Dear design office,

We run visitor centres and want a life-size guide robot: a seated humanoid figure with a silver metal look, on its own base. It greets visitors when they touch it, turns to them, talks and points the way. Its lower legs should swing too, so that it doesn't look like a statue. We expect to need two a year.

It should look at anyone in the half circle in front of it, adults and children. Each hand must reach at least 600 mm from the shoulder, hold a 0.1 kg leaflet, and rise from hanging to pointing level within 2 s. It works eight hours a day in dry, heated halls.

The base may cover 700 x 600 mm of floor; knees and feet may overhang it. The top of the head must stay below 1.65 m, and the whole robot below 60 kg. One person moves it between rooms through 800 mm doorways. Our stone floors are uneven. At public sites you may use M10 floor anchors; in our workshop it stands free and must take an 80 N push at shoulder height.

Visitors will lean or sit on its lap. Allow 800 N, also on one knee. It must neither break nor tip over.

Children will put their fingers everywhere, so no gear teeth may be within reach. A visitor must be able to stop the robot, and so must our attendant at a desk 4 m away; only the attendant may restart it. After a stop or a power cut, no limb may fall freely.

It plugs into an earthed 230 V socket and may draw 1,200 W.

Kind regards,
Visitor Services

**Design reasoning**

## What the lap and the gestures demand

The lap decides the structure. If the legs swing, the feet can't stand on the floor, so 800 N on one knee has to return through the thigh. With the knee axis 492 mm ahead of the waist axis, that is 394 N m at the waist line.

The gestures need 17 driven axes: one at the waist, two in the neck, six in each arm and one in each knee. For eight-hour days I count on only a fifth of a servo's stall torque.

## Choices that shape the robot

| Question | Options | Decision |
|---|---|---|
| Lap load | Feet on the floor, or thighs cantilevered from the pelvis | Cantilever: standing feet would lock the knees. At rest the soles hang 69 mm above the floor |
| Tipping under the lap load | Base noses run out to the 600 mm limit, or rear feet anchored | Anchors: longer noses would hold, but lie where a sitter puts his feet |
| Shoulder pitch | 14 N m servo direct; 28 N m servo direct; 14 N m servo with 2:1 gears | Gears: the first gives 2.8 N m where 5.2 is needed; the second blocks the axis, where the arm's leads must pass |
| Knee drive | Gearmotor across the knee, or along the thigh | Along: case and shaft are 135 + 28 = 163 mm long, and the knee centres only 116 mm apart |
| Holding after a stop | A brake on each joint, or motors braking into resistors | Resistors: no added mass in the arms, but the limbs sink |

## Carrying a visitor

Two 6 mm plates form each thigh. They are 44 mm deep behind the knee and 64 mm toward the hip. The front hip dowel is 450 mm from the knee, so the moment there is 800 × 0.45 = 360 N m. If the inner plate took it all, stress would be 360,000 / (6 × 64² / 6) = 88 MPa. At the first former's screw holes, 190 mm from the knee, one plate alone would see 152,000 / 1,450 = 105 MPa. 5052-H32 yields at about 190 MPa.

Two 8 mm dowels, 80 mm apart, carry the moment into the pelvis plate: 800 × 530 / 80 = 5,300 N on the front one, or 105 MPa in shear, where even soft pin steel bears about 240. Its holes in the 6 mm plates see 5,300 / (8 × 6) = 110 MPa. Four M6 screws clamp the joint. Two more dowels, 114 mm apart, lead into the 15 mm pelvis base. From there the load runs through an 8 mm seat plate and four posts into a 5 mm steel chassis with ribs.

The 1.2 mm thigh shell rests on two formers and, near the knee, on the crown of the motor block.

## Seventeen axes

I estimate 1.3 kg for an upper arm and 0.71 kg for a forearm with its hand and leaflet clip. A level arm then asks 9.81 × (1.3 × 0.12 + 0.71 × 0.43 + 0.1 × 0.66) = 5.2 N m at the shoulder, and a level forearm 9.81 × (0.71 × 0.15 + 0.1 × 0.38) = 1.4 N m at the elbow. The smaller loads below are also estimates.

| Axis | Needed, N m | Rated / peak, N m | Carried by |
|---|---|---|---|
| Waist | friction and acceleration | 10 / 15 | crossed-roller ring 50 x 80 |
| Neck yaw | friction and acceleration | 0.7 / 3.5 | two 25 x 37 bearings |
| Neck pitch | 0.36 | 0.7 / 3.5 | horn and idler |
| Shoulder pitch | 5.2 | 5.4 / 18 | two 20 x 32 bearings |
| Shoulder roll | 5.1 | 5.6 / 10 | horn and idler in a fork |
| Arm twist | 1.4 | 1.6 / 3.5 | two 25 x 37 bearings |
| Elbow | 1.4 | 1.6 / 6 | horn and idler |
| Forearm twist | 0.08 | 0.5 / 2.5 | two bearings, 108 mm apart |
| Wrist | 0.13 | 0.7 / 3.5 | horn and idler |
| Knee | under 7.2 | 9 / 15 | two flanged 20 x 32 bearings |

The knee figure puts a 1.6 kg shin wholly at its sole, 60° from vertical.

At the waist's peak the teeth press with 15 / 0.0315 / cos 20° = 507 N. A thin bearing above the pinion keeps most of that off the gearhead. The shoulder pinion has a bearing on each side for the same reason.

## Shells and skeleton for two robots a year

Two a year pay for no tooling. Limb covers are therefore cones and cylinders, which flat sheet can be rolled to. Only the head, hands, feet and crotch curve both ways, and these are printed.

| Pieces | Material | Process and what it asks |
|---|---|---|
| Chassis, ribs, posts, seat plate | S235 | laser or saw, welded, painted |
| Deck, seat panels, skirts | 5052-H32, 2 and 3 mm | laser and brake; one inside radius |
| Limb and trunk shells | 5052-H32, 1.2 and 1.5 mm | laser and rolls; single curvature |
| Forks, head frame, tray | 5052-H32, mostly 3 mm | laser and brake |
| Flat arm and neck plates, formers | 6061-T6 | laser, holes in a drill jig |
| Bearing blocks, side plates, beam | 6061-T6 | milled; related seats in one set-up |
| Spine | 6063-T6 tube | sawn and drilled |
| Shafts, pinions, waist wheel | C45 | turned; gears hobbed |
| Shoulder wheels, wrist spindles | 7075-T6 | turned; wheels hobbed |
| Head, hands, feet, crotch | PA12 | powder printed, silver paint; the visor black |
| Panes over gears and wrists | PET, 0.8 mm | laser, rolled warm |
| Leaflet clips | stainless spring steel, 1 mm | laser and brake |

Bought parts include 14 bus servos, three 42 mm gearmotors, the bearings, castors, levelling feet and electrical units.

## Leads through turning joints

The main loom rises through the seat, the hollow waist rotor and the spine. Two 4.5 mm leads enter each arm through the shoulder shaft's 14 mm bore. Slack loops in the armpit serve the roll, and a bow between two clips serves the arm's twist.

## Stopping without dropping

One stop button sits on the seat's right side, the other on a pendant with a 7 m lead and the only reset. Both open two contactors in series. Three relays then switch the drives onto braking resistors. I estimate that a level arm sinks at 40° a second. The pendant's lead crosses the hall under a cable ramp that comes with the robot, or visitors would trip. Down from the seat, across and up to the desk it takes 0.3 + 4 + 0.75 = 5.05 m: a 5 m lead would fall short, and 7 m leave slack for the way round.

## Building and reaching it again

The frame is welded first and gets its feet, castors and electrics; the riveted housing goes over it. Pelvis, waist, spine, neck and shoulder drives follow, then the legs, the trunk covers, the arms and last the head. Skirts unscrew to reach fuses and units. The ear domes come off to bare the head's screws. Two sunk M3 screws hold each dome: if magnets did, a child could pull one off and swallow a magnet.

To move the robot, one person winds up the four feet with a spanner until it stands on its castors. Whether one person can then push it over sills is to be tested. The push must come at seat height: at the shoulder, about 461 × 0.132 / 1.18 = 52 N would tip it forward.

## Verdict against the brief

The mass budget is 47 kg, but a sum of the pieces comes nearer 54 kg, with its centre about 84 mm ahead of the waist axis. I check tipping with both.

| Target | Verdict |
|---|---|
| Base 700 x 600 mm, 800 mm doorway | Met: 626 x 527 mm over deck, feet and anchor lugs; 567 mm deep with the workshop pads |
| Head below 1.65 m | Met: at most 1,290 + 81 + 115 = 1,486 mm |
| Below 60 kg | Met by estimate; to be weighed |
| Reach 600 mm | Met: 280 + 280 + 153 = 713 mm |
| 0.1 kg in each hand | To be tested: by estimate shoulder pitch has only 4% in hand. A fixed thumb alone may not grip a leaflet, so a spring clip presses it on each palm with about 4 N. At an estimated friction of 0.2 that holds 2 × 0.2 × 4 = 1.6 N against 1 N of weight |
| Arm level within 2 s | To be tested with the lowered torque limits; 90° takes 1 s at full speed |
| Half circle of view | Met for a level gaze, ±105°. Missed looking down: ±75° at 10° of bow, ±50° at 30°. The collar and the tops of the neck's side covers must be cut back until the bowed head turns 90 − 45 (waist) = 45° each way, which bares more neck; the line of the cut has still to be worked out from the chin's path |
| 800 N on the lap, strength | Thigh plates and hip dowels met by calculation; shell, pelvis and chassis to be tested |
| 800 N on the lap, tipping | Missed standing free: 800 × 0.16 = 128 N m against 114 to 131. The rear feet must be anchored in public; it then holds, for the anchors need only carry (128 − 114) / 0.51 = 27 N |
| 80 N push, standing free | To be tested: about 97 N at rest with the lower mass, but only about 80 N with all limbs stretched forward. For the workshop two 6 mm steel pads therefore come with the robot. They are clamped to the rims of the front feet, for loose ones would not help, and reach 40 mm further forward: 461 × 0.04 / 1.18 = 16 N more, at 567 mm of depth |
| Uneven floor | Open: each of the four screw feet winds down 85 − 62 = 23 mm further than drawn, but the buyer has yet to say how uneven the floors are |
| No reachable gear teeth | Enclosed; to be tested with a test finger |
| Two stops, one reset | Met: the pendant's 7 m lead reaches the desk, which takes 5.05 m |
| No free fall | To be tested; limbs sink, for no joint has a holding brake |
| 1,200 W | To be tested: drives and units take 42.6 A × 24 V = 1,022 W at their peak, so the supply may lose 178 W at most, which its data sheet must show |
| Eight hours a day | To be tested: the servos' heat, and the wear of gears and leads, over full days of gestures |
| Greets when touched, talks | To be tested; a touch button on the chest and two speakers are fitted |

Three hazards stay open. Only the controller, and no mechanical catch, keeps the bowed chin off the collar and the arms off the thighs. Some gaps at the shoulder are only 2 to 3 mm by estimate, so each arm must be swung by hand through its range before power goes on. The heels swing back to 24 mm from the front skirt. All three can pinch a child: the drives' torque limits must come down until the measured pinch is harmless, and shells be cut back where that isn't enough. The arms will then rise more slowly, but must still be level within 2 s.

The model that follows has neither the cut in collar and neck covers nor the lowered torque limits, and it doesn't show the workshop pads, their clamps or the cable ramp. All must be made or bought, and the open tests passed, before release.

design.py (build123d, millimetres) builds the pieces and their assembly, and ends with product, the parts list, where each made piece names the folder of its shop programs. Its other words: bodies: what moves as one, the first standing still; joins: how the copies of a body hold; joints: a tree, each at 0 in the pose drawn; couples: gears, screws, belts and cables; cables: drawn only; order: each copy with the way it comes from, and how far; show: about six seconds of the product at work; carries: the load of its use; yearly: how many are made in a year; spec: the ratings, loads, sizes and flows of such a product; drives: what moves each axis; tools: tool points with their payload; tolerances: datums, sizes and fits that matter, by piece. Part 1 of 6:

FILE: design.py
"""Seated guide humanoid: aluminium shells on a servo skeleton, on a riveted sheet-metal pedestal."""
import functools
from collections import defaultdict, namedtuple
from math import acos, asin, atan2, cos, degrees, hypot, pi, radians, sin, sqrt, tan

from build123d import *

# The robot faces -y; its left is +x. Limbs are drawn for the left side.

# ---- Pose, in degrees
WAIST_TURN, NECK_TURN, HEAD_BOW = -20, -4, 30
ARM_FORWARD, ARM_OUT, KNEE_BEND = 6, 4.5, 107

# ---- Axes: range in degrees, and rated torque, peak torque in N m and speed in degrees a second
# A servo is rated at a fifth of its stall torque. A peak is the limit that is set in the servo or, as a current, in the motor's driver.
WAIST_RANGE, WAIST_RATING = (-45, 45), (10, 15, 45)
# The controller keeps the links apart. The head turns fully when it looks level or up; as it bows into the collar, its turn is held to
# YAW_BY_BOW. The arms go aside before waist, shoulders, elbows or wrists sweep past the thighs. "after" names one such pose for each;
# no catch enforces it
YAW_BY_BOW, ARM_ASIDE = {0: 60, 5: 45, 10: 30, 15: 25, 20: 15, 25: 10, 30: 5}, 20
YAW_RANGE, YAW_RATING, NOD_RANGE, NOD_RATING = (-YAW_BY_BOW[0], YAW_BY_BOW[0]), (0.7, 3.5, 120), (-20, 30), (0.7, 3.5, 100)
SWING_RANGE, SWING_RATING, ROLL_RANGE, ROLL_RATING = (-30, 120), (5.4, 18, 90), (0, 80), (5.6, 10, 90)
TWIST_RANGE, TWIST_RATING, FOREARM_RATING = (-80, 80), (1.6, 3.5, 120), (0.5, 2.5, 150)
ELBOW_RANGE, ELBOW_RATING, WRIST_RANGE, WRIST_RATING = (0, 100), (1.6, 6, 120), (-40, 40), (0.7, 3.5, 150)
KNEE_RANGE, KNEE_RATING = (30, KNEE_BEND), (9, 15, 45)
SWING_OVERRUN, WAIST_OVERRUN, KNEE_OVERRUN = 3, 3, 1.5  # from the end of a range to its stop

# ---- Skeleton
SHOULDER_X, SHOULDER_Y, SHOULDER_Z = 206, 5, 1183
UPPER_ARM, FOREARM = 280, 280
NECK_Y, NECK_Z, NOD_Y = -4, 1290, 12  # the nod axis lies behind the yaw axis, so that the chin rises clear of the collar
KNEE_X, KNEE_Y, KNEE_Z = 58, -492, 568
THIGH_SKEW, SHIN_SPLAY = 6.3, 2.2
DECK_Z, SEAT_Z, WAIST_Z = 210, 450, 760

# ---- Materials and finishes
SHEET, PLATE, EXTRUSION, GEAR = "aluminium 5052-H32", "aluminium 6061-T6", "aluminium 6063-T6", "aluminium 7075-T6"
STEEL, SHAFT, NYLON, RESIN, ACRYLIC, FILM = "mild steel S235", "steel C45", "PA12", "resin", "acrylic", "PET"
BARE, BLUE, BLACK = "aluminium", "blue anodised", "black anodised"
SILVER, FRAME_PAINT, RED, BOARD = "silver paint", "dark grey paint", "#d8280e plastic", "green plastic"

# ---- Screws, fits and sheet
CLEAR = {2.5: 2.9, 3: 3.4, 4: 4.5, 5: 5.5, 6: 6.6, 8: 9}  # ISO 273, medium
PITCH = {2.5: 0.45, 3: 0.5, 4: 0.7, 5: 0.8, 6: 1, 8: 1.25}
CAP_HEAD = {2.5: 4.5, 3: 5.5, 4: 7, 5: 8.5, 6: 10, 8: 13}  # ISO 4762
NUT = {4: (7, 3.2, 5), 5: (8, 4.7, 6.2), 6: (10, 5.2, 7)}  # across flats, height of the hexagon, height in all; ISO 10511
LEAD_IN, SLIP, PRESS, RIVET_HOLE, CLINCH_HOLE = 0.4, 0.04, 0.02, 3.1, 4.2
BRACKET_T = 3  # arm plates, forks and brackets
PIN, STOP_D, DOWEL_LENGTH = 5, 8, 12  # ISO 2338 pins
DOWEL_POSITION, JIG_POSITION = 0.02, 0.03  # of dowel holes that are reamed on the mill, and in a drill jig
PIN_HOLE, SLIP_HOLE, STOP_HOLE, WASHER = PIN - PRESS, PIN + SLIP / 2, STOP_D - PRESS, (17, 6.4, 3)  # DIN 7349 M6
SERVO_LEAD, SERVO_FEED, CLIP_T, CLIP_REACH = 4.5, 7, 1.2, 8  # 2 x 0.75 mm2 with a twisted pair; 2 x 2.5 mm2; P-clips

# ---- Bought drives. A bus servo turns about z, horn on top and idler below; its tail points to -y.
Servo = namedtuple("Servo", "width length head flange proud cover horn circle rows")
HEAVY = Servo(44, 78, 15, 40, 3, 30, 28, 22, (26, 55))
LARGE = Servo(40, 65, 13, 40, 3, 26, 26, 20, (24, 44))
MEDIUM = Servo(40, 61, 13, 34, 3.5, 26, 28, 22, (24, 42))
SMALL = Servo(36, 51, 12, 30, 3, 24, 22, 16, (18, 34))
HORN_RISE, SERVO_EDGE, SERVO_THREAD = 3.5, 3, 7
INLINE_TOP, INLINE_END, INLINE_SHAFT, INLINE_KEY = -50, -106, (8, 16), (2, 12)  # the forearm's upper block, from the elbow
MOTOR_D, MOTOR_LENGTH, MOTOR_SHAFT, MOTOR_PILOT, MOTOR_CIRCLE, MOTOR_KEY = 42, 135, (12, 28), 28, 35, (4, 14)
BEARINGS = {"6001": (12, 28, 8), "6704": (20, 27, 4), "6706": (30, 37, 4), "6801": (12, 21, 5), "6802": (15, 24, 5), "6803": (17, 26, 5), "6804": (20, 32, 7), "F6804": (20, 32, 7),
            "6805": (25, 37, 7), "RB5013": (50, 80, 13)}
BEARING_FLANGE, CIRCLIP = (35, 1.5), (14.3, 1.1, 1)  # F6804; DIN 471 for a shaft of 15: groove, its width, thickness
SEATS = {name: outside - PRESS / 2 for name, (_, outside, _) in BEARINGS.items()}  # M7 in aluminium
JOURNALS = {name: bore + PRESS / 2 for name, (bore, _, _) in BEARINGS.items()}  # k6

# ---- Arm, from the shoulder
# The twist servo lies so low that its tail passes the chest plate's edge as the arm swings straight forward.
TWIST_Z, TWIST_BLOCK, TWIST_BOSS, LINK_Z, LINK_T = -130, (-42, 26, 17), (22, 31), -33, 10  # block: tail, nose, height; boss: half length, height
TWIST_SEAT, TWIST_SPAN, TWIST_SHOULDERS = -5.5, 17, (28, 34)  # top of the first bearing, from bearing to bearing, shoulders for inner and outer rings
SPINDLE_PILOT, SPINDLE_RECESS, LINK_CIRCLE = 8, (SMALL.horn + PRESS, 2.5), 18
BAR_T, BAR_HALF, BAR_END, ELBOW_SPACER_Z, BAR_EDGE_HOLES = 6, 21, 15, -212, (-8, 33, 57)
ELBOW_CLIP_Z, TWIST_CLIP_TILT, ELBOW_CLIP_TILT = -226, -30, 20  # the two clips lean, so that the lead between them bows forward
YOKE_Z, YOKE_T, YOKE_INSIDE = 25, 10, 41
CROSS_Z, CROSS_T, EAR_R = -36, 12, 16
ARM_FORMER_Z, ARM_FORMER_T, ARM_FORMER_FOOT, TWIST_SIDE_HOLES = -72, 8, 6, [(22, -9), (-26, -9)]
WRIST_BEARING_Z, WRIST_BLOCK_T, WRIST_HEAD, WRIST_FORK_DROP = -116, 8, (42, -239, -231), 21  # head: diameter, from, to
LADDER_HALF, LADDER_WINDOWS, LADDER_SPACERS = 19, [(-130, -190), (-202, -245)], [(x, z) for x in (-13, 13) for z in (-145, -187)]
LADDER_HOLES = [(-20, -34), (0, -34), (20, -34), (0, -124), (0, -196)]
CUFF_TOP, CUFF_STEP, CUFF_END, CUFF_ANGLE, LEAD_SLOT = -213, -222, -229, 57, (7, 26, -165)  # slot: width, length, middle
PANE, PANE_T = (-268, -230, 80), 0.8  # from, to, sweep

# ---- Shoulder and neck
SIDE_PLATE_X, SIDE_PLATE_T = 129, 10
SHOULDER_GEARS, PINION_ANGLE = (1.25, 56, 28), -63  # module, wheel, pinion
HUB_D, HUB_INSIDE, HUB_FLANGE, HUB_CIRCLE, SWING_STOP_R = 38, 22, (52, 4), 45, 28
WHEEL_X, WHEEL_FACE, FORK_X, SHAFT_CIRCLE, SHAFT_BORE, SHAFT_SPIGOT, COLLAR_LENGTH = 144, 8, 162, 30, 14, 18, 10
GROMMET, LEAD_APART, SHAFT_BUSH = (14, 17.5, 2), 5.5, (12, 17, 8, 1)  # hole, lips, their thickness; between its two bores; bore, flange, length, flange's thickness
PINION_PILOT, GUARD_DEPTH, GUARD_HEIGHT, GUARD_GAP, GUARD_OPENING = 2, 14, 20, 1.25, 58
GUARD_D, GUARD_WINDOW, GEAR_PANE_SWEEP = 82, 64, 84  # the ring round the wheel; its window to the front and the pane over it, in degrees
GUARD = [(-17, 0), (-17, -58, 6), (5, -58, 6), (9, -71, 6), (49, -71, 22), (49, -15, 6), (38, 14)]  # round the pinion: back, up, corner radius
GUARD_HOLES, GUARD_PINS, GUARD_BAY = [(-11, -52), (43, -25)], [(-5, -44), (43.5, -14)], (14, (-18, -26.5))
HORN_HUB_D, HORN_HUB_SPIGOT, HORN_HUB_CIRCLE = 48, 32, 40
BEAM_T, BEAM_ROWS, BEAM_PIN_ROWS = 10, (1118, 1131, 1144), (1124.5, 1157)  # screws; dowels, which bear the pitch drive's torque
SPINE, SPINE_WALL, SPINE_TOP, SPINE_BOLT = 40, 4, 1131, 13  # bolts close to the walls, which bear their preload
NECK_BLOCK_Z, CHEEK_SCREWS_Z, CHEEK_ARC = 1172, (1146, 1162), (-78, 46)  # from the front of a cheek to its rear
CHEEK_SIDE = [(-40, 1138), (40, 1138), (40, 1212), (-22, 1212), (-40, 1201)]  # back, up; cut away under the chin
TRAY_HALF, TRAY_Z, TRAY_FLANGE_Y, CONTROLLER_Z, AMPLIFIER_AT, LOOM_HOLE_Z = 74, (962, 1078), -76, 1030, (46, 985), 935
LOOM_POST, CAMERA_HOLE_Z, SPINE_LUG_AT = (16, 1276), 1077, (-10, 1020)  # width, top
BUSHINGS = {"Loom": (22, 19), "Camera lead": (14, 11)}  # hole, bore
TIES = {"Lower": (1229, [(34, 2), (50, 2), (59, 0)]), "Upper": (1268, [(56, 22), (73, 38), (95, 47)])}  # height, and the line of the tail
AMPLIFIER_SIZE = (40, 32, 14)
FLANK_FOOT_Z, FLANK_SHELF_Z, FLANK_BRACKET_END = 888, 920, 285

# ---- Waist
WAIST_GEARS, WAIST_DECK_Z, WAIST_DECK_T, WAIST_TEETH = (1.5, 42, 18), 700, 10, (722, 734)
HOUSING_Z, RING_Z, CLAMP_T, ROTOR_Z, ROTOR_BORE, HOUSING_BORE, HOUSING_CIRCLE = 738, 746, 6, (772, 784), 26, 59, (94, 4, 35)
LINER, LINER_Z, LINER_ROOM = (ROTOR_BORE - 0.4, 22.5), (WAIST_DECK_Z - 4, ROTOR_Z[1] - 1), ROTOR_BORE + 2  # outside and bore; from, to; its hole in the deck
WAIST_CIRCLE, STOP_R, STOP_LENGTH, WAIST_DECK_HALF, PILLAR_D, SPIGOT = 40, 56.5, 24, 71, 14, (10, 3)  # spigot of pillars and hip spacers
PELVIS_HALF, PELVIS_PLATE_T, PELVIS_BASE_T, SEAT_BOLT = 65, 6, 15, 50
# A visitor may lean or sit on the lap: dowels bear its moment, from thigh to pelvis plate and from there to the base.
LAP_LOAD, HIP_PIN, HIP_PIN_Y, BASE_PIN_Y = 800, (8, 14), (-42, 38), (-57, 57)  # newtons; ISO 2338; from the waist axis
HIP_PIN_HOLE, HIP_SLIP_HOLE = HIP_PIN[0] - PRESS, HIP_PIN[0] + SLIP / 2

# ---- Leg, from the knee
THIGH_GAP, THIGH_T, THIGH_HALF, KNEE_R, JOGGLE_Y, JOGGLE_ANGLE = 46, 6, 22, 27, 208, 18
HIP_BOLTS = [(y, z) for y in (24, 52) for z in (-12, 12)]  # from the waist axis, at knee height
HIP_HALF, HIP_TAPER, HIP_LEAD_Y = 32, (220, 340, 470, 510), 476  # a thigh plate deepens with its moment: half depth, where it swells and narrows; the lead's hole
MOTOR_Y, MOTOR_BLOCK_T, FORMER_T, THIGH_FORMERS, SHIN_FORMERS = 42, 12, 10, (190, 365), (-130, -340)
CROWN_HALF = 14  # of the motor block's top, on which the thigh shell's knee end rests
MITRE, MITRE_BACK, KNEE_SHAFT_D, KNEE_HEX, KEY = (1.5, 24, 7), 20, 12, 10, (4, 12)  # module, teeth, face
KNEE_STOP_Z, KNEE_STOP_LENGTH, KNEE_DOWEL_Z = -31, 80, 16
KNEE_HUB_X, KNEE_HUB_R, KNEE_HUB_CIRCLE, KNEE_HUB_ANGLE, DRUM_BORE, DRUM_WINDOW, WINDOW_R = (30, 36), 19, 27, 122, 42, 40, 5.5
SHIN_WEB_Y, SHIN_HALF, SHIN_END, ANKLE, SOLE = -26, 22, -415, -440, -78
FOOT = [(58, 8, 14), (50, 28, 44), (20, 42, 66), (-30, 46, 66), (-85, 49, 42), (-140, 44, 27), (-172, 27, 18), (-182, 8, 8)]  # along, half width, height

# ---- Rolled shells: radius at z = 0 and its growth a millimetre along z
SKIN, SEAM = 1.2, 0.4
THIGH_CONE, SHIN_CONE, FOREARM_CONE, PELVIS_CONE = (51, 0.062), (50, -0.043), (40.1, 0.04), (66.5, -0.275)
UPPER_SHELL_R, CAP_R, CAP_X, SLEEVE_R, CHEEK_R = 43.3, 51, 9, 66, 38.3
SLEEVE_TOP, SHIN_SHELL = 880, 420
THIGH_KNEE_CUT = [(-70, 3), (-25, 5), (-5, 12), (12, 27), (70, 106)]  # down, along
THIGH_HIP_CUT = [(-95, 372), (-60, 394), (-20, 425), (10, 458), (45, 490), (95, 500)]  # out, along
SHIN_KNEE_CUT = [(-70, 16), (-28, 3), (-8, -7), (12, -27), (70, -106)]  # back, up
UPPER_SHELL_SIDE = [(-50, -36, 0), (0, -19, 60), (50, -19, 0), (50, -225, 0), (5, -220, 90), (-50, -172, 0)]  # out, up, corner radius
CAP_SIDE = [(-19, 59, 15), (-19, 14, 30), (16, -12, 80), (56, -29, 0), (56, 37, 0)]
CAP_REAR = [(CAP_SIDE[0][0], 45, 15), *CAP_SIDE[1:], (18.5, 48, 60)]  # the rear corner is lower: it passes the gear guard when the lifted arm swings
FOREARM_SLOT = [(46, 30), (36, 0), (28, -20), (20, -47), (17, -90), (13, -180), (10, -290)]  # half width, up
FOREARM_SIDE = [(-45, -262, 0), (-14, -278, 20), (45, -262, 0), (45, 2, 0), (0, 22, 25), (-45, -12, 0)]  # back, up, corner radius
LEG_OPENING = [(22, -260, 0), (22, -164, 50), (62, -122, 60), (130, -112, 0), (130, -260, 0)]  # across, up from the waist, corner radius
PELVIS_END, CROTCH = -170, [(116, -192), (108, -214), (82, -229)]  # radius, up from the waist

# ---- Chest and back
CHEST_T, ARCH_R, STRAP_LAND, CHEST_R = 1.5, 62, 11, 450
CHEST_LEAN, CHEST_TUCK, CHEST_RUN = 17, 12, 54
CHEST_EDGE = [(0, 868), (28, 873), (55, 893), (74, 922), (96, 966), (126, 1034), (150, 1092), (164, 1135), (169, 1175), (167, 1216), (163, 1260)]
NECKLINE = [(0, 1150), (43, 1173), (75, 1189), (95, 1203), (107, 1220), (113, 1260)]
BACK_EDGE = [(0, 884), (50, 888), (84, 912), (106, 978), (130, 1040), *CHEST_EDGE[6:]]
BACK_NECKLINE = [(0, 1178), (45, 1182), (85, 1198), (107, 1222), (113, 1260)]
HEART_Z, HEART_PROUD, HEART_WALL, HEART_DRAFT, HEART_SCREW_X = 1056, 13, 3, 30, 62
HEART_FACE = [(0, -87, 24), (102, 1, 66), (89, 86, 44), (30, 86, 45), (0, 52, 19)]  # half outline: across, up, corner radius
HEART_POCKET = [(0, -72, 12), (52, -26, 8), (46, -3, 8), (82, 15, 14), (76, 74, 28), (36, 74, 26), (0, 38, 16)]
BUTTON_AT, BEZEL_D, BEZEL_SEAT, BEZEL_LIP, LENS_D, LENS_T, LENS_DEPTH = (49, 28), 48, 46, 1.5, 36, 3, 5
TRIANGLE, TRIANGLE_DEPTH, TRIANGLE_BEVEL = [(-69, 52, 1.6), (-67, 22, 1.6), (-44, 45, 1.6)], 1.5, 60  # floor of the recess on the heart's right
COLLAR_STANDOFF, COLLAR_R, COLLAR_SLOPE, COLLAR_WRAP, COLLAR_AXIS_Z = 20, 48, 16, 150, 1208
COLLAR_EDGE, COLLAR_V = [(0, 1128), (50, 1128), (112, 1160), (126, 1200), (126, 1270)], [(50, 1270), (44, 1228), (30, 1201), (0, 1169)]
FLANK_X, FLANK_Z, FLANK_LEAN = 40, 804, 18.5
FLANK = [(-68, -16, 2), (-54, 66, 45), (-8, 98, 45), (40, 76, 35), (56, 20, 60), (72, -12, 4), (66, 120, 200), (62, 312, 6), (-64, 330, 6), (-89, 220, 300), (-80, 110, 200)]  # back, up the slope, corner radius
FLANK_OVAL, SPEAKER_FLANGE = (-4, 253, 21, 16), 2.5
FLANK_HOLE, COLLAR_HOLE, SLEEVE_HOLE, PELVIS_HOLE, SPARE_HOLE = (-4, 112), (98, 1216), (107, 12), (-110, 35), 3.4  # open holes in the shells

# ---- Head: an egg about its own middle
HEAD_HALF, HEAD_TAPER, HEAD_WALL, VISOR_T = (79, 90, 115), 0.2, 3.2, 1.6
HEAD_PIVOT, HEAD_LEAN = (65, -48), 17  # back, up; when the head looks level, its camera is level and the egg leans back so far
VISOR_Y, VISOR_TILT, HEAD_SPLIT_Y, HEAD_LAP = -51, 18.3, 57, 4
EAR_AT, EAR_HALF, EAR_FLOOR, EAR_RIM, EAR_RISE, EAR_YAW, EAR_SCREW_Z, EAR_SEAT = (8, 15), (43, 55), 63, 70, 15, 4.6, 45, 5  # seat: of a dome's screws, above the floor
EAR_KEY = (3, 2.5)  # diameter, height
BROW_WINDOW = [(-8, 33, 2), (8, 33, 2), (11, 70, 2), (-11, 70, 2)]
EYE_BAND = [(0, -41, 120), (56, -21, 2), (61, -1, 2), (-61, -1, 2), (-56, -21, 2)]
NECK_OPENING = (29, 9, -20)  # half width, front edge, top edge
HEAD_DECK_Z, HEAD_FRAME_HALF, HEAD_FRONT_Y, HEAD_REAR_Y, CAMERA_UP, BROW_UP = -25, 42, -43, 73, 21, 76  # camera and light: up the front tab

# ---- Hand: along, middle across, middle fore-aft, half width, half depth
HAND_WALL = 2
PALM = [(0, 0, 0, 10, 16), (14, 0, 0, 12, 18), (42, 1, 2, 12, 23), (76, -3, 3, 10, 23), (106, -11, 2, 7, 17), (124, -18, 1, 4, 9), (129, -20, 1, 2, 3)]
THUMB = [(6, -1, -5, 6, 7), (22, -4, -11, 9, 10), (44, -12, -18, 8, 9), (66, -22, -24, 6, 7), (78, -28, -26, 4, 5), (81, -29, -27, 1.5, 2)]
LEAFLET_CLIP_T, LEAFLET_CLIP_X, LEAFLET_PAD = 1, -14, (-74, -66)  # thickness; face toward the palm; the palm's pad under it: from, to

# ---- Boards: width, height, mounting holes
BOARD_T = 1.6
CONTROLLER = (120, 70, [(x, y) for x in (-55, 55) for y in (-30, 30)])
POWER_BOARD = (150, 150, [(x, y) for x in (-70, 70) for y in (-70, 16, 70)] + [(-10, 0)])
LIGHT_BOARD = (36, 30, [(-13.5, 0), (13.5, 0)])
POWER_PLUGS = {"drives": (-56, 28), "return": (-64, 4), "enable": (15, 35), "logic": (-56, -63), "left converter": (-20, 60), "right converter": (-20, 36),
               "waist": (4, -14), "left knee": (4, -26), "right knee": (4, -38), "left rail": (0, 52), "right rail": (0, 6), "left feed": (64, 52), "right feed": (64, 6),
               "computer": (-18, -67), "fan": (-7, -67), "terminals": (4, -67), "safety": (17, -67), "link": (35, -67), "bus": (53, -67)}
CONTROLLER_PLUGS = {"right feed": (-41, -24), "left feed": (2, 24), "link": (12, -26), "amplifier": (15, 26), "right shoulder": (-43, 26), "right arm": (-29, 26), "neck": (-13, 26),
                    "left arm": (29, 26), "left shoulder": (43, 26), "brow": (52, 9), "heart": (52, -9)}
LIGHT_PLUG, TOUCH_PAD, TOUCH_SPRING_D, LIGHT_WINDOW = (-13.8, -9.2), (0, 5), 10, 20

# ---- Pedestal: left half of each outline, front to back
DECK = [(168, -282), (209, -323), (273, -323), (313, -283), (313, 50), (241, 158), (160, 192)]
SEAT_FOOT, SEAT_TOP = [(137, -239), (205, -171), (205, 125)], [(125, -157), (187, -95), (187, 100)]
DECK_T, PANEL_T, PANEL_R, PANEL_FLANGE, SKIRT_FOOT, OVERHANG = 3, 2, 2.5, 24, 22, 1
CLEAT, CLEAT_T, CLEAT_LENGTH, RIVET_PITCH = 20, 3, 36, 24
CLEATS = [(34, 121, 215, 302), (29,), (32,), (28,), (35, 178, 301), (30, 100), (50,), (70, 250)]  # along each edge of the deck
NOSE_EDGES = (1, 2, 3, 4)  # each has a window under its first cleat
NOSE_WINDOW, VENTS, SEAT_TAB_X = (42, 22, 48), (14, 14, 6, 44, 52), 107  # width, height, up; count, pitch, width, length, up
CHASSIS_Z, CHASSIS_T, TUBE, TUBE_WALL, POST_CAP_T, SEAT_PLATE = 62, 5, 25, 2, 6, (210, 146, 8)
DECK_POSTS = [(s * x, y) for s in (1, -1) for x, y in ((238, -256), (232, 66))]
SEAT_POSTS = [(x, y) for x in (-85, 85) for y in (-57, 57)]
RIB_X, RIB = 88, [(-210, 0), (-210, -5), (-140, -25), (40, -25), (70, -5), (70, 0)]  # under the seat's posts, against the lap's moment: back, up
SEAT_PLATE_WAIST = (70, 36)  # half width and half length of its narrow middle
CASTOR_SPOTS, CASTOR_HOLES, CASTOR_WHEEL, CASTOR_TRAIL, CASTOR_HEIGHT = [(s * x, y) for s in (1, -1) for x, y in ((214, -234), (155, 112))], 48, 50, 18, 60
# The robot rolls into place on its castors; a spanner under the skirt then winds the feet down until the wheels hang free.
# In public, the lugs of the rear feet are bolted to the floor.
FRONT_FEET, REAR_FEET = ([(s * x, y) for s in (1, -1)] for x, y in ((265, -302), (230, 137)))
FOOT_D, FOOT_THREAD, FOOT_HEIGHT, FOOT_LUG, WELD_NUT = 60, (12, 1.75), 85, 45, (19, 10)  # DIN 929: across flats, height
LOOM_HOLE, SEAL_D, SEAL_T = 60, 80, 3.5  # the pelvis base squeezes the seal to the thickness of the seat's top
LOOM_WAYS = {"right feed": (-5, -4, SERVO_FEED), "left feed": (5, -4, SERVO_FEED), "link": (0, -13, 4), "sound": (-4, 6, 3), "camera": (3, 6, 3), "waist": (8, 20, 4.5),
             "bond": (-12, 8, 3.5), "home": (0, -22, 2.5), "left knee": (20, -12, 4.5), "right knee": (-20, -12, 4.5)}  # where each cable passes the seat, and its diameter
INLET = (10, 12, 6, 80, -20)  # slots under the seat: count, pitch, width, length, y
UNITS = {"Power supply": ((250, 110, 60), [(0, 127)]), "Servo converter": ((98, 159, 38), [(-70, -170), (-190, -125)]),
         "Computer": ((115, 110, 40), [(-160, 14)]), "Motor driver": ((70, 45, 22), [(150, -50), (150, 5), (250, -50)]),
         "Safety relay": ((45, 100, 70), [(20, -170)]), "Contactor": ((50, 44, 58), [(90, -130), (90, -205)])}
POWER_BOARD_AT, EARTH_AT, BOND_AT = (215, -158), (165, 55), (208, 42)  # lugs for the mains earth and for 0 V
TERMINALS_X, TERMINALS_Z = (118, 140), 160
PLUG_AT, PENDANT_AT, PENDANT = (235, 235, 16), (-190, 250), (106, 68, 53)
PLACARD_AT, PLACARD = (213, -232), (124, 84, 40, 1.5, 60)  # width, height, foot, thickness, slope


# ======== Helpers
def rounded(corners):
    """A face from corners (u, v, radius); without a radius the corner stays sharp."""
    corners = [(*c, 0)[:3] for c in corners]
    points, marks, edges = [Vector(c[0], c[1]) for c in corners], [], []
    for k, (p, corner) in enumerate(zip(points, corners)):
        a, b, r = (points[k - 1] - p).normalized(), (points[(k + 1) % len(points)] - p).normalized(), corner[2]
        half = acos(max(a.dot(b), -1)) / 2
        marks.append((p + a * (r / tan(half)), p + (a + b).normalized() * (r / sin(half) - r), p + b * (r / tan(half))) if r else (p, p, p))
    for corner, (start, middle, end), following in zip(corners, marks, marks[1:] + marks[:1]):
        if corner[2]:
            edges.append(Edge.make_three_point_arc(start, middle, end))
        if (following[0] - end).length > 1e-6:
            edges.append(Edge.make_line(end, following[0]))
    face = Face(Wire(edges))
    return face if face.normal_at().Z > 0 else -face


def both_halves(half):
    """A closed list of corners from its +u half."""
    return [*half, *((-c[0], *c[1:]) for c in half[::-1] if c[0])]


def curved(*runs):
    """A face bounded by a smooth curve through each run of points, and by straight lines between the runs."""
    edges = []
    for run, following in zip(runs, runs[1:] + runs[:1]):
        if len(run) > 1:
            edges.append(Edge.make_spline([Vector(*p) for p in run]))
        if run[-1] != following[0]:
            edges.append(Edge.make_line(run[-1], following[0]))
    face = Face(Wire(edges))
    return face if face.normal_at().Z > 0 else -face


def other_half(run):
    return [(-u, v) for u, v in run[::-1]]


def through(face, plane, start=-400, end=400):
    """The prism of a face that is laid on a plane."""
    return Solid.extrude(plane.offset(start) * face, plane.z_dir * (end - start))


def spot(point, way):
    """The place of a screw's seat or a hole's mouth: z points out of the work."""
    return Plane(Vector(point), z_dir=Vector(way)).location


def drill(d, depth, places, above=0.0):
    """Cuts a hole below each place, in the part that is being built."""
    add([p * Solid.make_cylinder(d / 2, depth + above, Plane.XY.offset(-depth)) for p in places], mode=Mode.SUBTRACT)


def bore_seat(d, depth, place=Location()):
    """Cuts a seat with its lead-in below a place."""
    section = [(0, 0), (d / 2 + LEAD_IN, 0), (d / 2, -LEAD_IN), (d / 2, -depth), (0, -depth)]
    add(place * Solid.revolve(Plane.XZ * rounded(section), 360, Axis.Z), mode=Mode.SUBTRACT)


def cone_r(cone, z):
    return cone[0] + cone[1] * z


def on_cone(cone, z, angle, lift=0.0):
    """A radial place on a shell, at an angle from +x."""
    way = Vector(cos(radians(angle)), sin(radians(angle)), 0)
    return spot(way * (cone_r(cone, z) + lift) + Vector(0, 0, z), way)


def cone_face(cone, z0, z1, start, sweep):
    line = Edge.make_line((cone_r(cone, z0), 0, z0), (cone_r(cone, z1), 0, z1))
    return Face.revolve(line.rotate(Axis.Z, start), sweep, Axis.Z)


def trimmed(surface, keep=(), away=()):
    for solid in keep:
        surface = max((surface & solid).faces(), key=lambda f: f.area)
    for solid in away:
        surface = max((surface - solid).faces(), key=lambda f: f.area)
    return surface


def sheet_behind(face, t, inside):
    """Sheet of thickness t on that side of a face where the point inside lies; its edges are square to the face."""
    p = face.position_at(0.5, 0.5)
    return Solid.thicken(face, t if face.normal_at(p).dot(Vector(inside) - p) > 0 else -t)


def rolled_shell(cone, z0, z1, start, sweep=None, keep=(), away=(), t=SKIN):
    """Sheet that is rolled to a cone or cylinder about z; without a sweep it closes on a seam at start."""
    gap = 0 if sweep else degrees(SEAM / cone[0])
    face = trimmed(cone_face(cone, z0, z1, start + gap / 2, sweep or 360 - gap), keep, away)
    return sheet_behind(face, t, (0, 0, (z0 + z1) / 2))


def path_of(start, heading, moves):
    """A chain of straights (length) and bends (radius, degrees to the left) in the XY plane."""
    p, edges = Vector(*start), []
    for move in moves:
        way = Vector(cos(radians(heading)), sin(radians(heading)))
        if isinstance(move, tuple):
            r, turn = move
            pivot = Axis(p + Vector(-way.Y, way.X) * (r if turn > 0 else -r), (0, 0, 1))
            middle, end = (pivot.position + (p - pivot.position).rotate(Axis.Z, a) for a in (turn / 2, turn))
            edges.append(Edge.make_three_point_arc(p, middle, end))
            heading += turn
        else:
            end = p + way * move
            edges.append(Edge.make_line(p, end))
        p = end
    return edges


def formed_sheet(edges, plane, keep, t, inside, reach=200):
    """Sheet that is rolled to a side profile and trimmed to an outline."""
    strips = [Face.extrude(plane.offset(-reach) * e, plane.z_dir * 2 * reach) & keep for e in edges]
    solids = [sheet_behind(f, t, inside) for strip in strips if strip for f in strip.faces()]
    return solids[0].fuse(*solids[1:], tol=1e-3).clean()


def oblong(u0, u1, v0, v1, r=0):
    return rounded([(u0, v0, r), (u1, v0, r), (u1, v1, r), (u0, v1, r)])


def disc(d, at=(0, 0)):
    return Face(Wire.make_circle(d / 2, Plane((*at, 0))))


def circle_of(d, count=4, start=45):
    return [(d / 2 * cos(radians(start + 360 * k / count)), d / 2 * sin(radians(start + 360 * k / count))) for k in range(count)]


def beside(points, by, closed=False):
    """The line that runs at a distance to the left of a line through points."""
    points = [Vector(*p[:2]) for p in points]
    lefts = [Vector(a.Y - b.Y, b.X - a.X).normalized() for a, b in zip(points, points[1:] + points[:1] * closed)]
    pairs = zip(lefts[-1:] + lefts, lefts) if closed else zip(lefts[:1] + lefts, lefts + lefts[-1:])
    return [tuple(p + (m + n) * (by / (1 + m.dot(n))))[:2] for p, (m, n) in zip(points, pairs)]


def strip(points, t, r):
    """The section of bent sheet that lies to the left of a line through points, with inside radius r."""
    ways = [Vector(*b) - Vector(*a) for a, b in zip(points, points[1:])]
    left_turns = [a.cross(b).Z > 0 for a, b in zip(ways, ways[1:])]
    near, far = ([0, *(r + t * (turn == outer) for turn in left_turns), 0] for outer in (True, False))
    return rounded([(*p, k) for p, k in zip(points, near)] + [(*p, k) for p, k in zip(beside(points, t), far)][::-1])


def stepped(*steps, bores=(), lead_in=LEAD_IN):
    """The section (radius, z) of a turned piece from its outside steps and its bores, each (diameter, from, to), with lead-ins at both ends."""
    outside = [p for d, a, b in steps for p in ((d / 2, a), (d / 2, b))]
    inside = [p for d, a, b in bores for p in ((d / 2, a), (d / 2, b))] or [(0, outside[0][1]), (0, outside[-1][1])]
    for run, way in ((outside, -1), (inside, 1)):
        if run[0][0] and lead_in:
            (r0, z0), (r1, z1) = run[0], run[-1]
            run[:1], run[-1:] = [(r0 + way * lead_in, z0), (r0, z0 + lead_in)], [(r1, z1 - lead_in), (r1 + way * lead_in, z1)]
    return outside + inside[::-1]


def turn(section):
    """Adds the solid that a section sweeps about z."""
    add(Solid.revolve(Plane.XZ * rounded(section), 360, Axis.Z))


def gear_outline(module, teeth, backlash):
    """Involute teeth of 20 degrees, the first one on +x."""
    pitch = module * teeth / 2
    base, root, tip = pitch * cos(radians(20)), pitch - 1.25 * module, pitch + module
    roll = lambda r: sqrt(r * r / base ** 2 - 1) - acos(base / r) if r > base else 0
    half = lambda r: (pi * module / 2 - backlash) / (2 * pitch) + roll(pitch) - roll(r)
    at = lambda r, a: Vector(r * cos(a), r * sin(a))
    radii, edges = (root, max(root, base) + 0.45 * (tip - max(root, base)), tip), []
    for k in range(teeth):
        a, step = 2 * pi * k / teeth, 2 * pi / teeth
        rise, fall = ([at(r, a + s * half(r)) for r in radii[::-s]] for s in (-1, 1))
        edges += [Edge.make_three_point_arc(*rise), Edge.make_three_point_arc(rise[-1], at(tip, a), fall[0]), Edge.make_three_point_arc(*fall),
                  Edge.make_three_point_arc(fall[-1], at(root, a + step / 2), at(root, a + step - half(root)))]
    return Face(Wire(edges))


def meshing(toward, wheel_angle, gears):
    """The angle of a pinion that lies in the direction toward from its wheel."""
    _, wheel, pinion = gears
    return toward + 180 + 180 / pinion + (toward - wheel_angle) * wheel / pinion


def mirrored(place):
    """The same place on the other side, for a piece that is symmetric about its own YZ plane."""
    plane, flip = Plane(place), lambda v: Vector(-v.X, v.Y, v.Z)
    return Plane(flip(plane.origin), x_dir=-flip(plane.x_dir), z_dir=flip(plane.z_dir)).location


# A set of screws: each place is the seat of a head. The holes of all pieces are made from these sets.
Screws = namedtuple("Screws", "kind d length places")
BUTTON, CAP, SET, STANDOFF, RIVET = "Button screw", "Cap screw", "Set screw", "Standoff", "Rivet"
STUD = 4  # the threaded end of a standoff


def on_x(x, points, way=1):
    return [spot((x, u, v), (way, 0, 0)) for u, v in points]


def on_y(y, points, way=1):
    return [spot((u, y, v), (0, way, 0)) for u, v in points]


def on_z(z, points, way=1):
    return [spot((u, v, z), (0, 0, way)) for u, v in points]


def both_ways(on, at, points):
    return on(at, points, 1) + on(-at, points, -1)


def moved(place, screws):
    return screws._replace(places=[place * p for p in screws.places])


def clear(*sets, at=Location()):
    """Clearance holes, in the piece that stands at that place."""
    for s in sets:
        drill(RIVET_HOLE if s.kind == RIVET else CLEAR[s.d], STUD if s.kind == STANDOFF else s.length + 0.5, [at.inverse() * p for p in s.places], above=0.8)


def tap(*sets, at=Location(), beyond=0):
    """Tapped holes, three pitches deeper than the screws reach."""
    for s in sets:
        reach = STUD if s.kind == STANDOFF else s.length
        drill(s.d, reach + round(3 * PITCH[s.d] + 0.3, 1) + beyond, [at.inverse() * p for p in s.places], above=0.8)


def on_top(standoffs, t, length):
    """The screws that hold a sheet of thickness t on standoffs."""
    return Screws(BUTTON, standoffs.d, length, [p * Pos(0, 0, standoffs.length + t) for p in standoffs.places])


def clip_at(point, way, toward):
    """A P-clip on a face that looks that way, with its loop toward one side, and its screw."""
    place = Plane(point, x_dir=toward, z_dir=way).location
    return place, Screws(BUTTON, 3, 5, [place * Pos(0, 0, CLIP_T)])


def horn_top(servo):
    return servo.flange / 2 + servo.proud + HORN_RISE


def servo_holes(servo):
    return [(s * (servo.width / 2 - SERVO_EDGE), -y) for s in (-1, 1) for y in servo.rows]


def case_screws(servo, place, t, length):
    return moved(place, Screws(BUTTON, 2.5, length, both_ways(on_z, servo.flange / 2 + t, servo_holes(servo))))


def horn_screws(servo, place, t):
    return moved(place, Screws(BUTTON, 2.5, t + 3, both_ways(on_z, horn_top(servo) + t, circle_of(servo.circle))))


def servo_window(servo, place, horn=False):
    """Room for a servo's raised covers, and for its horn, in the plates that hold it."""
    room = oblong(-servo.cover / 2 - 0.3, servo.cover / 2 + 0.3, servo.head - servo.length + 0.7, servo.head + 0.3, 2)
    add([place * through(f, Plane.XY, -40, 40) for f in (room, disc(servo.horn + 1.5))[:1 + horn]], mode=Mode.SUBTRACT)


# ======== Frames of the links, places of the pieces in them, and their screws
TORSO = Rot(0, 0, WAIST_TURN)
SHOULDER = Pos(0, SHOULDER_Y, SHOULDER_Z)
SWUNG = SHOULDER * Rot(-ARM_FORWARD, 0, 0)
FORK_AT = SWUNG * Pos(SHOULDER_X, 0, 0)
ARM = FORK_AT * Rot(0, -ARM_OUT, 0)
ELBOW, WRIST = Pos(0, 0, -UPPER_ARM), Pos(0, 0, -FOREARM)
NECK = Pos(0, NECK_Y, 0) * Rot(0, 0, NECK_TURN)
HEAD = NECK * Pos(0, NOD_Y, NECK_Z) * Rot(HEAD_BOW - HEAD_LEAN, 0, 0) * Pos(0, -HEAD_PIVOT[0], -HEAD_PIVOT[1])
KNEE, SHIN = Pos(KNEE_X, KNEE_Y, KNEE_Z), Rot(KNEE_BEND - 90, 0, 0)
ALONG_X, ALONG_Y = Plane.YZ.location, Plane.XZ.location  # z of the piece to +x, to -y

# ---- A twist set, about its block: z toward the servo, whose tail points to -x
TWIST_SERVO = Plane((0, 0, SMALL.flange / 2), x_dir=(0, 1, 0), z_dir=(0, 0, -1)).location
TWIST_HORN = SMALL.flange / 2 - horn_top(SMALL)
TWIST_SUNK = TWIST_BLOCK[2] - 3
TWIST_CASE_SCREWS = moved(TWIST_SERVO, Screws(CAP, 2.5, 20, on_z(SMALL.flange / 2 + TWIST_SUNK, servo_holes(SMALL))))
TWIST_SIDE_SCREWS = Screws(BUTTON, 3, 10, both_ways(on_y, HEAVY.flange / 2 + BRACKET_T, TWIST_SIDE_HOLES))
TWIST_TAIL_SCREWS = Screws(BUTTON, 3, 8, on_x(TWIST_BLOCK[0] - BRACKET_T, [(-4, -9), (4, -9)], -1))
TWIST_BEARINGS = [TWIST_SEAT - BEARINGS["6805"][2] - k * TWIST_SPAN for k in (1, 0)]  # their faces toward the link
TWIST_HORN_SCREWS = Screws(CAP, 2.5, 20, on_z(TWIST_HORN - 17, circle_of(SMALL.circle), -1))
LINK_AT, LINK_SCREWS = Pos(0, 0, LINK_Z - LINK_T / 2), Screws(CAP, 3, 20, on_z(LINK_Z - LINK_T, circle_of(LINK_CIRCLE, start=0), -1))

# ---- Upper arm, in ARM
ARM_TWIST, YOKE_AT, CAP_AT = Pos(0, 0, TWIST_Z), Pos(CAP_X, 0, YOKE_Z), Pos(CAP_X, 0, 0)
ARM_PLATES = [Pos(0, s * (HEAVY.flange + BRACKET_T) / 2, 0) for s in (1, -1)]
ARM_FACE = HEAVY.flange / 2 + BRACKET_T
ROLL_CASE_SCREWS = case_screws(HEAVY, ALONG_Y, BRACKET_T, 8)
YOKE_SCREWS = Screws(BUTTON, 3, 8, both_ways(on_y, ARM_FACE, [(27, YOKE_Z), (35, YOKE_Z)]))
CAP_SCREWS = Screws(BUTTON, 4, 8, [CAP_AT * on_cone((CAP_R, 0), YOKE_Z, a) for a in (-77, 77)])
ARM_FORMERS = [Pos(0, 0, z) * Rot(a, 0, 0) for z, a in ((ARM_FORMER_Z, 0), *((TWIST_Z + TWIST_SIDE_HOLES[0][1], a) for a in (0, 180)))]  # two behind, one in front
ARM_FORMER_SCREWS = [moved(at, Screws(BUTTON, 3, length, on_y(ARM_FACE + ARM_FORMER_FOOT, [(x, 0) for x, _ in TWIST_SIDE_HOLES]))) for at, length in zip(ARM_FORMERS, (10, 16, 16))]
UPPER_SHELL_SCREWS = Screws(BUTTON, 3, 8, [on_cone((UPPER_SHELL_R, 0), at.position.Z, a) for at in ARM_FORMERS[:2] for a in (75, 105)])
ELBOW_SERVO = ELBOW * Plane((0, 0, 0), x_dir=(0, -1, 0), z_dir=(1, 0, 0)).location
BARS, BAR_FACE = [Pos(s * (MEDIUM.flange + BAR_T) / 2, 0, 0) for s in (1, -1)], MEDIUM.flange / 2 + BAR_T
BAR_TOP_SCREWS = Screws(BUTTON, 3, 12, both_ways(on_x, BAR_FACE, [(y, TWIST_Z + LINK_Z - LINK_T / 2) for y in (-14, 14)]))
ELBOW_SPACER_SCREWS = Screws(BUTTON, 3, 12, both_ways(on_x, BAR_FACE, [(y, ELBOW_SPACER_Z) for y in (-8, 8)]))
ELBOW_CASE_SCREWS = case_screws(MEDIUM, ELBOW_SERVO, BAR_T, 12)
ARM_CLIP = clip_at((TWIST_SIDE_HOLES[1][0], -ARM_FACE, ARM_FORMER_Z), (0, -1, 0), (1, 0, 0))
TWIST_CLIP = clip_at((ARM_TWIST * TWIST_TAIL_SCREWS.places[1] * Pos(0, 0, -BRACKET_T)).position, (-1, 0, 0), Vector(0, 1, 0).rotate(Axis.X, TWIST_CLIP_TILT))
ELBOW_CLIP = clip_at((-BAR_FACE, 0, ELBOW_CLIP_Z), (-1, 0, 0), Vector(0, 1, 0).rotate(Axis.X, ELBOW_CLIP_TILT))

# ---- Forearm and hand, from the elbow
ELBOW_EARS = [Pos(s * (horn_top(MEDIUM) + BRACKET_T / 2), 0, 0) for s in (1, -1)]
ELBOW_HORN_SCREWS = horn_screws(MEDIUM, ELBOW.inverse() * ELBOW_SERVO, BRACKET_T)
EAR_SCREWS = Screws(BUTTON, 3, 8, both_ways(on_x, horn_top(MEDIUM) + BRACKET_T, [(y, CROSS_Z) for y in (-5, 5)]))
LADDERS, LADDER_FACE = [Pos(0, s * (SMALL.flange + BRACKET_T) / 2, 0) for s in (1, -1)], SMALL.flange / 2 + BRACKET_T
LADDER_TOP_SCREWS = Screws(BUTTON, 3, 8, both_ways(on_y, LADDER_FACE, [(-13, CROSS_Z), (13, CROSS_Z)]))
INLINE_HOLES = [(s * (SMALL.width / 2 - SERVO_EDGE), z) for s in (-1, 1) for z in (INLINE_TOP - 5, INLINE_END + 5)]
INLINE_SCREWS = Screws(BUTTON, 2.5, 8, both_ways(on_y, LADDER_FACE, INLINE_HOLES))
WRIST_BEARING = Pos(0, 0, WRIST_BEARING_Z)
WRIST_BLOCK_SCREWS = Screws(BUTTON, 3, 8, both_ways(on_y, LADDER_FACE, [(x, WRIST_BEARING_Z - WRIST_BLOCK_T / 2) for x in (-14.5, 14.5)]))
FOREARM_STANDOFFS = [Screws(STANDOFF, 3, length, on_y(LADDER_FACE, [(0, z)])) for length, z in ((19, CROSS_Z - 8), (16, INLINE_END - 8))]
FOREARM_SHELL_SCREWS = Screws(BUTTON, 3, 6, [on_cone(FOREARM_CONE, s.places[0].position.Z, 90, 0.1) for s in FOREARM_STANDOFFS])
CUFF_AT, CUFF_ARMS = Pos(0, 0, CUFF_END), [s * a for s in (-1, 1) for a in (CUFF_ANGLE, 180 - CUFF_ANGLE)]
CUFF_SCREWS = Screws(BUTTON, 2.5, 6, [on_cone(FOREARM_CONE, (CUFF_STEP + CUFF_END) / 2, a, 0.1) for a in CUFF_ARMS])
LADDER_END_SCREWS = moved(Pos(0, 0, CUFF_TOP - WRIST_BEARING_Z), WRIST_BLOCK_SCREWS)
INLINE_KEY_AT = Pos(INLINE_SHAFT[0] / 2 - 1.2, 0, INLINE_END - INLINE_SHAFT[1] + 1 + INLINE_KEY[1] / 2)
SPINDLE_SCREWS = Screws(BUTTON, 3, 10, both_ways(on_y, LADDER_FACE, [(x, sum(WRIST_HEAD[1:]) / 2) for x in (-11, 11)]))
WRIST_SPACER_SCREWS = Screws(BUTTON, 3, 8, both_ways(on_y, LADDER_FACE, LADDER_SPACERS))
FOREARM_CLIP = clip_at((LADDER_HALF, 0, WRIST_BEARING_Z - WRIST_BLOCK_T / 2), (1, 0, 0), (0, 1, 0))
WRIST_SERVO = WRIST * Plane((0, 0, 0), x_dir=(-1, 0, 0), z_dir=(0, -1, 0)).location
WRIST_CASE_SCREWS, WRIST_HORN_SCREWS = case_screws(SMALL, WRIST_SERVO, BRACKET_T, 8), horn_screws(SMALL, WRIST_SERVO, PANEL_T)
HAND_SEAT = PANEL_T + LEAFLET_CLIP_T  # the leaflet clip lies between hand and fork
HAND_AT = WRIST * Pos(0, 0, -WRIST_FORK_DROP - HAND_SEAT)
HAND_SCREWS = Screws(BUTTON, 3, 8, [HAND_AT * Pos(0, y, HAND_SEAT) for y in (-8, 8)])

# ---- Shoulder, in TORSO
SIDE_FACE, GEAR_DISTANCE = SIDE_PLATE_X + SIDE_PLATE_T, SHOULDER_GEARS[0] * sum(SHOULDER_GEARS[1:]) / 2
SIDE_PLATE_AT, HUB_AT = SHOULDER * Pos(SIDE_PLATE_X + SIDE_PLATE_T / 2, 0, 0), SHOULDER * Pos(SIDE_PLATE_X, 0, 0) * ALONG_X
PINION_AXIS = SHOULDER * Pos(SIDE_PLATE_X - LARGE.flange / 2, *circle_of(2 * GEAR_DISTANCE, 1, PINION_ANGLE)[0]) * ALONG_X
PITCH_SERVO, PITCH_HORN = PINION_AXIS * Rot(0, 0, -90), PINION_AXIS * Rot(0, 0, meshing(PINION_ANGLE, -ARM_FORWARD, SHOULDER_GEARS))
PINION_AT, GUARD_AT = PITCH_HORN * Pos(0, 0, horn_top(LARGE)), SHOULDER * Pos(SIDE_FACE, 0, 0) * ALONG_X
PINION_SEAT, PINION_HUB = PINION_AXIS * Pos(0, 0, LARGE.flange / 2 + SIDE_PLATE_T), SIDE_PLATE_T - LARGE.proud - HORN_RISE  # the plate's face, and how far it lies above the horn
PINION_TEETH = [PINION_HUB + WHEEL_X - SIDE_FACE + z for z in (-0.5, WHEEL_FACE)]

GUARD_SCREWS, GUARD_DOWELS = moved(GUARD_AT, Screws(CAP, 3, 20, on_z(GUARD_DEPTH, GUARD_HOLES))), [GUARD_AT * Pos(*p, -DOWEL_LENGTH / 2) for p in GUARD_PINS]
SHAFT_AT, WHEEL_AT = SWUNG * Pos(SIDE_PLATE_X, 0, 0) * ALONG_X, SWUNG * Pos(WHEEL_X, 0, 0) * ALONG_X
GROMMET_AT = SWUNG * Pos(FORK_X, 0, 0) * ALONG_X
COLLAR_AT = SHAFT_AT * Pos(0, 0, -HUB_INSIDE - COLLAR_LENGTH)
HUB_SCREWS = moved(HUB_AT, Screws(CAP, 3, 10, on_z(-HUB_FLANGE[1], circle_of(HUB_CIRCLE, start=0), -1)))
PIN_TO_PIN = 2 * degrees(asin(PIN / 2 / SWING_STOP_R))
SWING_STOPS = [HUB_AT * Pos(*circle_of(2 * SWING_STOP_R, 1, 90 - end - s * (SWING_OVERRUN + PIN_TO_PIN))[0], SIDE_PLATE_T - 5.5) for s, end in zip((-1, 1), SWING_RANGE)]
WHEEL_PIN = WHEEL_AT * Pos(0, SWING_STOP_R, -4.5)
PITCH_CASE_SCREWS = moved(PITCH_SERVO, Screws(BUTTON, 2.5, 16, on_z(LARGE.flange / 2 + SIDE_PLATE_T, servo_holes(LARGE))))
PINION_SCREWS = moved(PINION_AT, Screws(CAP, 2.5, 16, on_z(PINION_TEETH[1] - 3.5, circle_of(LARGE.circle))))
FORK_SCREWS = moved(SWUNG, Screws(CAP, 4, 25, on_x(FORK_X + BRACKET_T, circle_of(SHAFT_CIRCLE))))
COLLAR_SET_SCREWS = moved(COLLAR_AT, Screws(SET, 4, 6, on_y(BEARINGS["6804"][0] / 2 + 6, [(0, 4.5)])))
HORN_HUBS = [ALONG_Y * Rot(0, a, 0) * Pos(0, 0, horn_top(HEAVY)) for a in (0, 180)]  # in FORK_AT
HORN_HUB_SCREWS = Screws(BUTTON, 3, 6, [hub * p for hub in HORN_HUBS for p in on_z(2 * BRACKET_T, circle_of(HORN_HUB_CIRCLE))])
ROLL_HORN_SCREWS = horn_screws(HEAVY, ALONG_Y, BRACKET_T)

# ---- Spine and what hangs on it, in TORSO
SPINE_FRONT, SPINE_BACK, SPINE_AT = NECK_Y - SPINE / 2, NECK_Y + SPINE / 2, Pos(0, NECK_Y, ROTOR_Z[1])
BEAM_AT, BEAM_FRONT = Pos(0, SPINE_FRONT - BEAM_T / 2, SPINE_TOP), SPINE_FRONT - BEAM_T
BEAM_END_SCREWS = Screws(BUTTON, 4, 20, on_x(SIDE_FACE, [(SPINE_FRONT - BEAM_T / 2, z) for z in BEAM_ROWS]))
BEAM_DOWELS = on_x(SIDE_PLATE_X - DOWEL_LENGTH / 2, [(SPINE_FRONT - BEAM_T / 2, z) for z in BEAM_PIN_ROWS])
BEAM_BOLTS = Screws(CAP, 5, 60, on_y(BEAM_FRONT, [(x, z) for x in (-SPINE_BOLT, SPINE_BOLT) for z in (1100, 1122)], -1))
SPINE_ANGLE, ACROSS_SPINE = (30, 4), [NECK_Y - SPINE_BOLT, NECK_Y + SPINE_BOLT]
SPINE_ANGLES = [SPINE_AT * Rot(0, 0, a) * Pos(0, SPINE / 2, 0) for a in (-90, 90)]
SPINE_FOOT_BOLTS = Screws(CAP, 5, 55, on_x(SPINE / 2 + SPINE_ANGLE[1], [(y, ROTOR_Z[1] + 20) for y in ACROSS_SPINE]))
SPINE_FOOT_SCREWS = Screws(CAP, 5, 16, on_z(ROTOR_Z[1] + SPINE_ANGLE[1], [(s * (SPINE / 2 + 20), NECK_Y + y) for s in (-1, 1) for y in (-11, 11)]))
FLANK_BOLTS = Screws(CAP, 5, 55, on_x(SPINE / 2 + BRACKET_T, [(y, FLANK_FOOT_Z + 11) for y in ACROSS_SPINE]))
NECK_BOLTS = Screws(CAP, 5, 55, on_x(SPINE / 2 + BRACKET_T, [(y, z) for y in ACROSS_SPINE for z in (1089, 1111)]))
TRAY_AT = Pos(0, SPINE_FRONT, 0)
TRAY_SCREWS = Screws(BUTTON, 4, 8, on_y(SPINE_FRONT - BRACKET_T, [(0, TRAY_Z[0] + 10), (0, TRAY_Z[1] - 8)], -1))
CONTROLLER_POSTS, TOUCH_POSTS, LIGHT_POSTS = 10, 10, 5  # self-clinching standoffs
CONTROLLER_AT = Pos(0, SPINE_FRONT - CONTROLLER_POSTS, CONTROLLER_Z) * ALONG_Y
CONTROLLER_SCREWS = moved(CONTROLLER_AT, Screws(BUTTON, 3, 6, on_z(BOARD_T, CONTROLLER[2])))
AMPLIFIER = Pos(AMPLIFIER_AT[0], SPINE_FRONT, AMPLIFIER_AT[1]) * ALONG_Y * Rot(180, 0, 0)
AMPLIFIER_SCREWS = moved(AMPLIFIER, Screws(BUTTON, 3, 8, on_z(-BRACKET_T, [(-12, 10), (10, 10)], -1)))
SLEEVE_SCREWS = Screws(BUTTON, 3, 8, [on_cone((SLEEVE_R, 0), sum(ROTOR_Z) / 2, a) for a in (-15, 15, 165, 195)])

# ---- Chest, back, collar and flanks, in TORSO
STRAP_Z, TRUNK_MIDDLE = SHOULDER_Z + ARCH_R + 4, (0, SHOULDER_Y, 1100)
CHEST_PROFILE = path_of((SHOULDER_Y + STRAP_LAND / 2, STRAP_Z), 180, [STRAP_LAND, (ARCH_R + 2, 90 - CHEST_LEAN), CHEST_RUN, (CHEST_R, CHEST_LEAN + CHEST_TUCK), 90])
BACK_PROFILE = path_of((SHOULDER_Y - STRAP_LAND / 2, STRAP_Z - CHEST_T), 0, [STRAP_LAND, (ARCH_R, -90), 320])
CHEST_AXIS = Pos(0, *tuple(CHEST_PROFILE[3].arc_center)[:2])
HEART_LEAN = degrees(atan2(HEART_Z - CHEST_AXIS.position.Z, CHEST_R))
HEART = CHEST_AXIS * Rot(90 - HEART_LEAN, 0, 0) * Pos(0, 0, CHEST_R)  # on the chest's face: y up, z out
BUTTON_FACE = HEART * Pos(*BUTTON_AT, HEART_PROUD)
# The button's light board hangs behind the chest plate and faces out through a window.
HEART_LIGHT = CHEST_AXIS * Rot(90 - HEART_LEAN - degrees((BUTTON_AT[1] - TOUCH_PAD[1]) / CHEST_R), 0, 0) * Pos(BUTTON_AT[0], 0, CHEST_R - TOUCH_POSTS - BOARD_T)
TOUCH_AT, TURNED_IN = HEART_LIGHT * Pos(*TOUCH_PAD, BOARD_T), Pos(0, 0, BOARD_T) * Rot(0, 180, 0)
LIGHT_SCREWS = Screws(BUTTON, 3, 5, on_z(BOARD_T, LIGHT_BOARD[2]))
CHEST_BRACKET_AT = HEART * Pos(0, 0, -CHEST_T - 0.25)
HEART_SCREWS = moved(CHEST_BRACKET_AT, Screws(BUTTON, 4, 12, on_z(-BRACKET_T, [(s * HEART_SCREW_X, -7) for s in (-1, 1)], -1)))
CHEST_SIDE_SCREWS = moved(CHEST_BRACKET_AT, Screws(BUTTON, 3, 8, both_ways(on_x, TRAY_HALF + BRACKET_T + 0.1, [(-7, -24)])))
STRAP_SCREWS = Screws(BUTTON, 3, 10, on_z(STRAP_Z, [(s * SIDE_PLATE_AT.position.X, SHOULDER_Y) for s in (-1, 1)]))
BACK_STANDOFFS = Screws(STANDOFF, 4, 55, on_y(SPINE_BACK, [(0, 952), (0, 1058)]))
SPINE_HOLES = dict(zip(BUSHINGS, (*on_y(SPINE_FRONT, [(0, LOOM_HOLE_Z)], -1), *on_y(SPINE_BACK, [(0, CAMERA_HOLE_Z)]))))
SPINE_LUG = Plane((SPINE_LUG_AT[0], SPINE_BACK, SPINE_LUG_AT[1]), x_dir=(0, 0, -1), z_dir=(0, 1, 0)).location
SPINE_LUG_SCREW = Screws(BUTTON, 4, 6, [SPINE_LUG * Pos(0, 0, 1)])
BACK_SCREWS = on_top(BACK_STANDOFFS, CHEST_T, 8)
COLLAR_STANDOFFS, COLLAR_Y = Screws(STANDOFF, 4, COLLAR_STANDOFF, on_y(BEAM_FRONT, [(0, 1136), (0, 1153)], -1)), BEAM_FRONT - COLLAR_STANDOFF - SKIN
COLLAR_SCREWS = on_top(COLLAR_STANDOFFS, SKIN, 8)
FLANK_AT = Pos(FLANK_X, 0, FLANK_Z) * Rot(0, FLANK_LEAN, 0) * ALONG_X
FLANK_BRACKET_AT = Pos(0, NECK_Y, 0)
FLANK_SCREWS = moved(FLANK_AT, Screws(BUTTON, 3, 5, on_z(SKIN / 2, [(NECK_Y + y, up) for y in (-14, 14) for up in (140, FLANK_BRACKET_END - 7)])))
SPEAKER_AT = FLANK_AT * Pos(NECK_Y, FLANK_OVAL[1], -SKIN / 2 - BRACKET_T) * Rot(0, 180, 0)
SPEAKER_SCREWS = moved(SPEAKER_AT, Screws(BUTTON, 2.5, 5, on_z(SPEAKER_FLANGE, [(0, -24), (0, 24)])))

# ---- Neck, in TORSO and NECK, and head, in HEAD
NECK_TWIST = Plane((0, 0, NECK_BLOCK_Z), x_dir=(0, -1, 0), z_dir=(0, 0, -1)).location
NECK_PLATES = [Pos(s * (SPINE + BRACKET_T) / 2, NECK_Y, 0) for s in (1, -1)]
CHEEK_STANDOFFS = Screws(STANDOFF, 3, 14, both_ways(on_x, SPINE / 2 + BRACKET_T, [(NECK_Y, z) for z in CHEEK_SCREWS_Z]))
CHEEK_SCREWS = on_top(CHEEK_STANDOFFS, CHEEK_R - SPINE / 2 - BRACKET_T - CHEEK_STANDOFFS.length, 6)
LOOM_POST_AT = Pos(0, NECK_Y - TWIST_BLOCK[0] + BRACKET_T / 2, 0)
NOD_SERVO = Pos(0, NOD_Y, NECK_Z) * ALONG_X
NECK_BARS = [Pos(s * (SMALL.flange + BRACKET_T) / 2, 0, 0) for s in (1, -1)]
NECK_BAR_SCREWS = Screws(BUTTON, 3, 10, both_ways(on_x, LADDER_FACE, [(y, (NECK_TWIST * LINK_AT).position.Z) for y in (-13, 13)]))
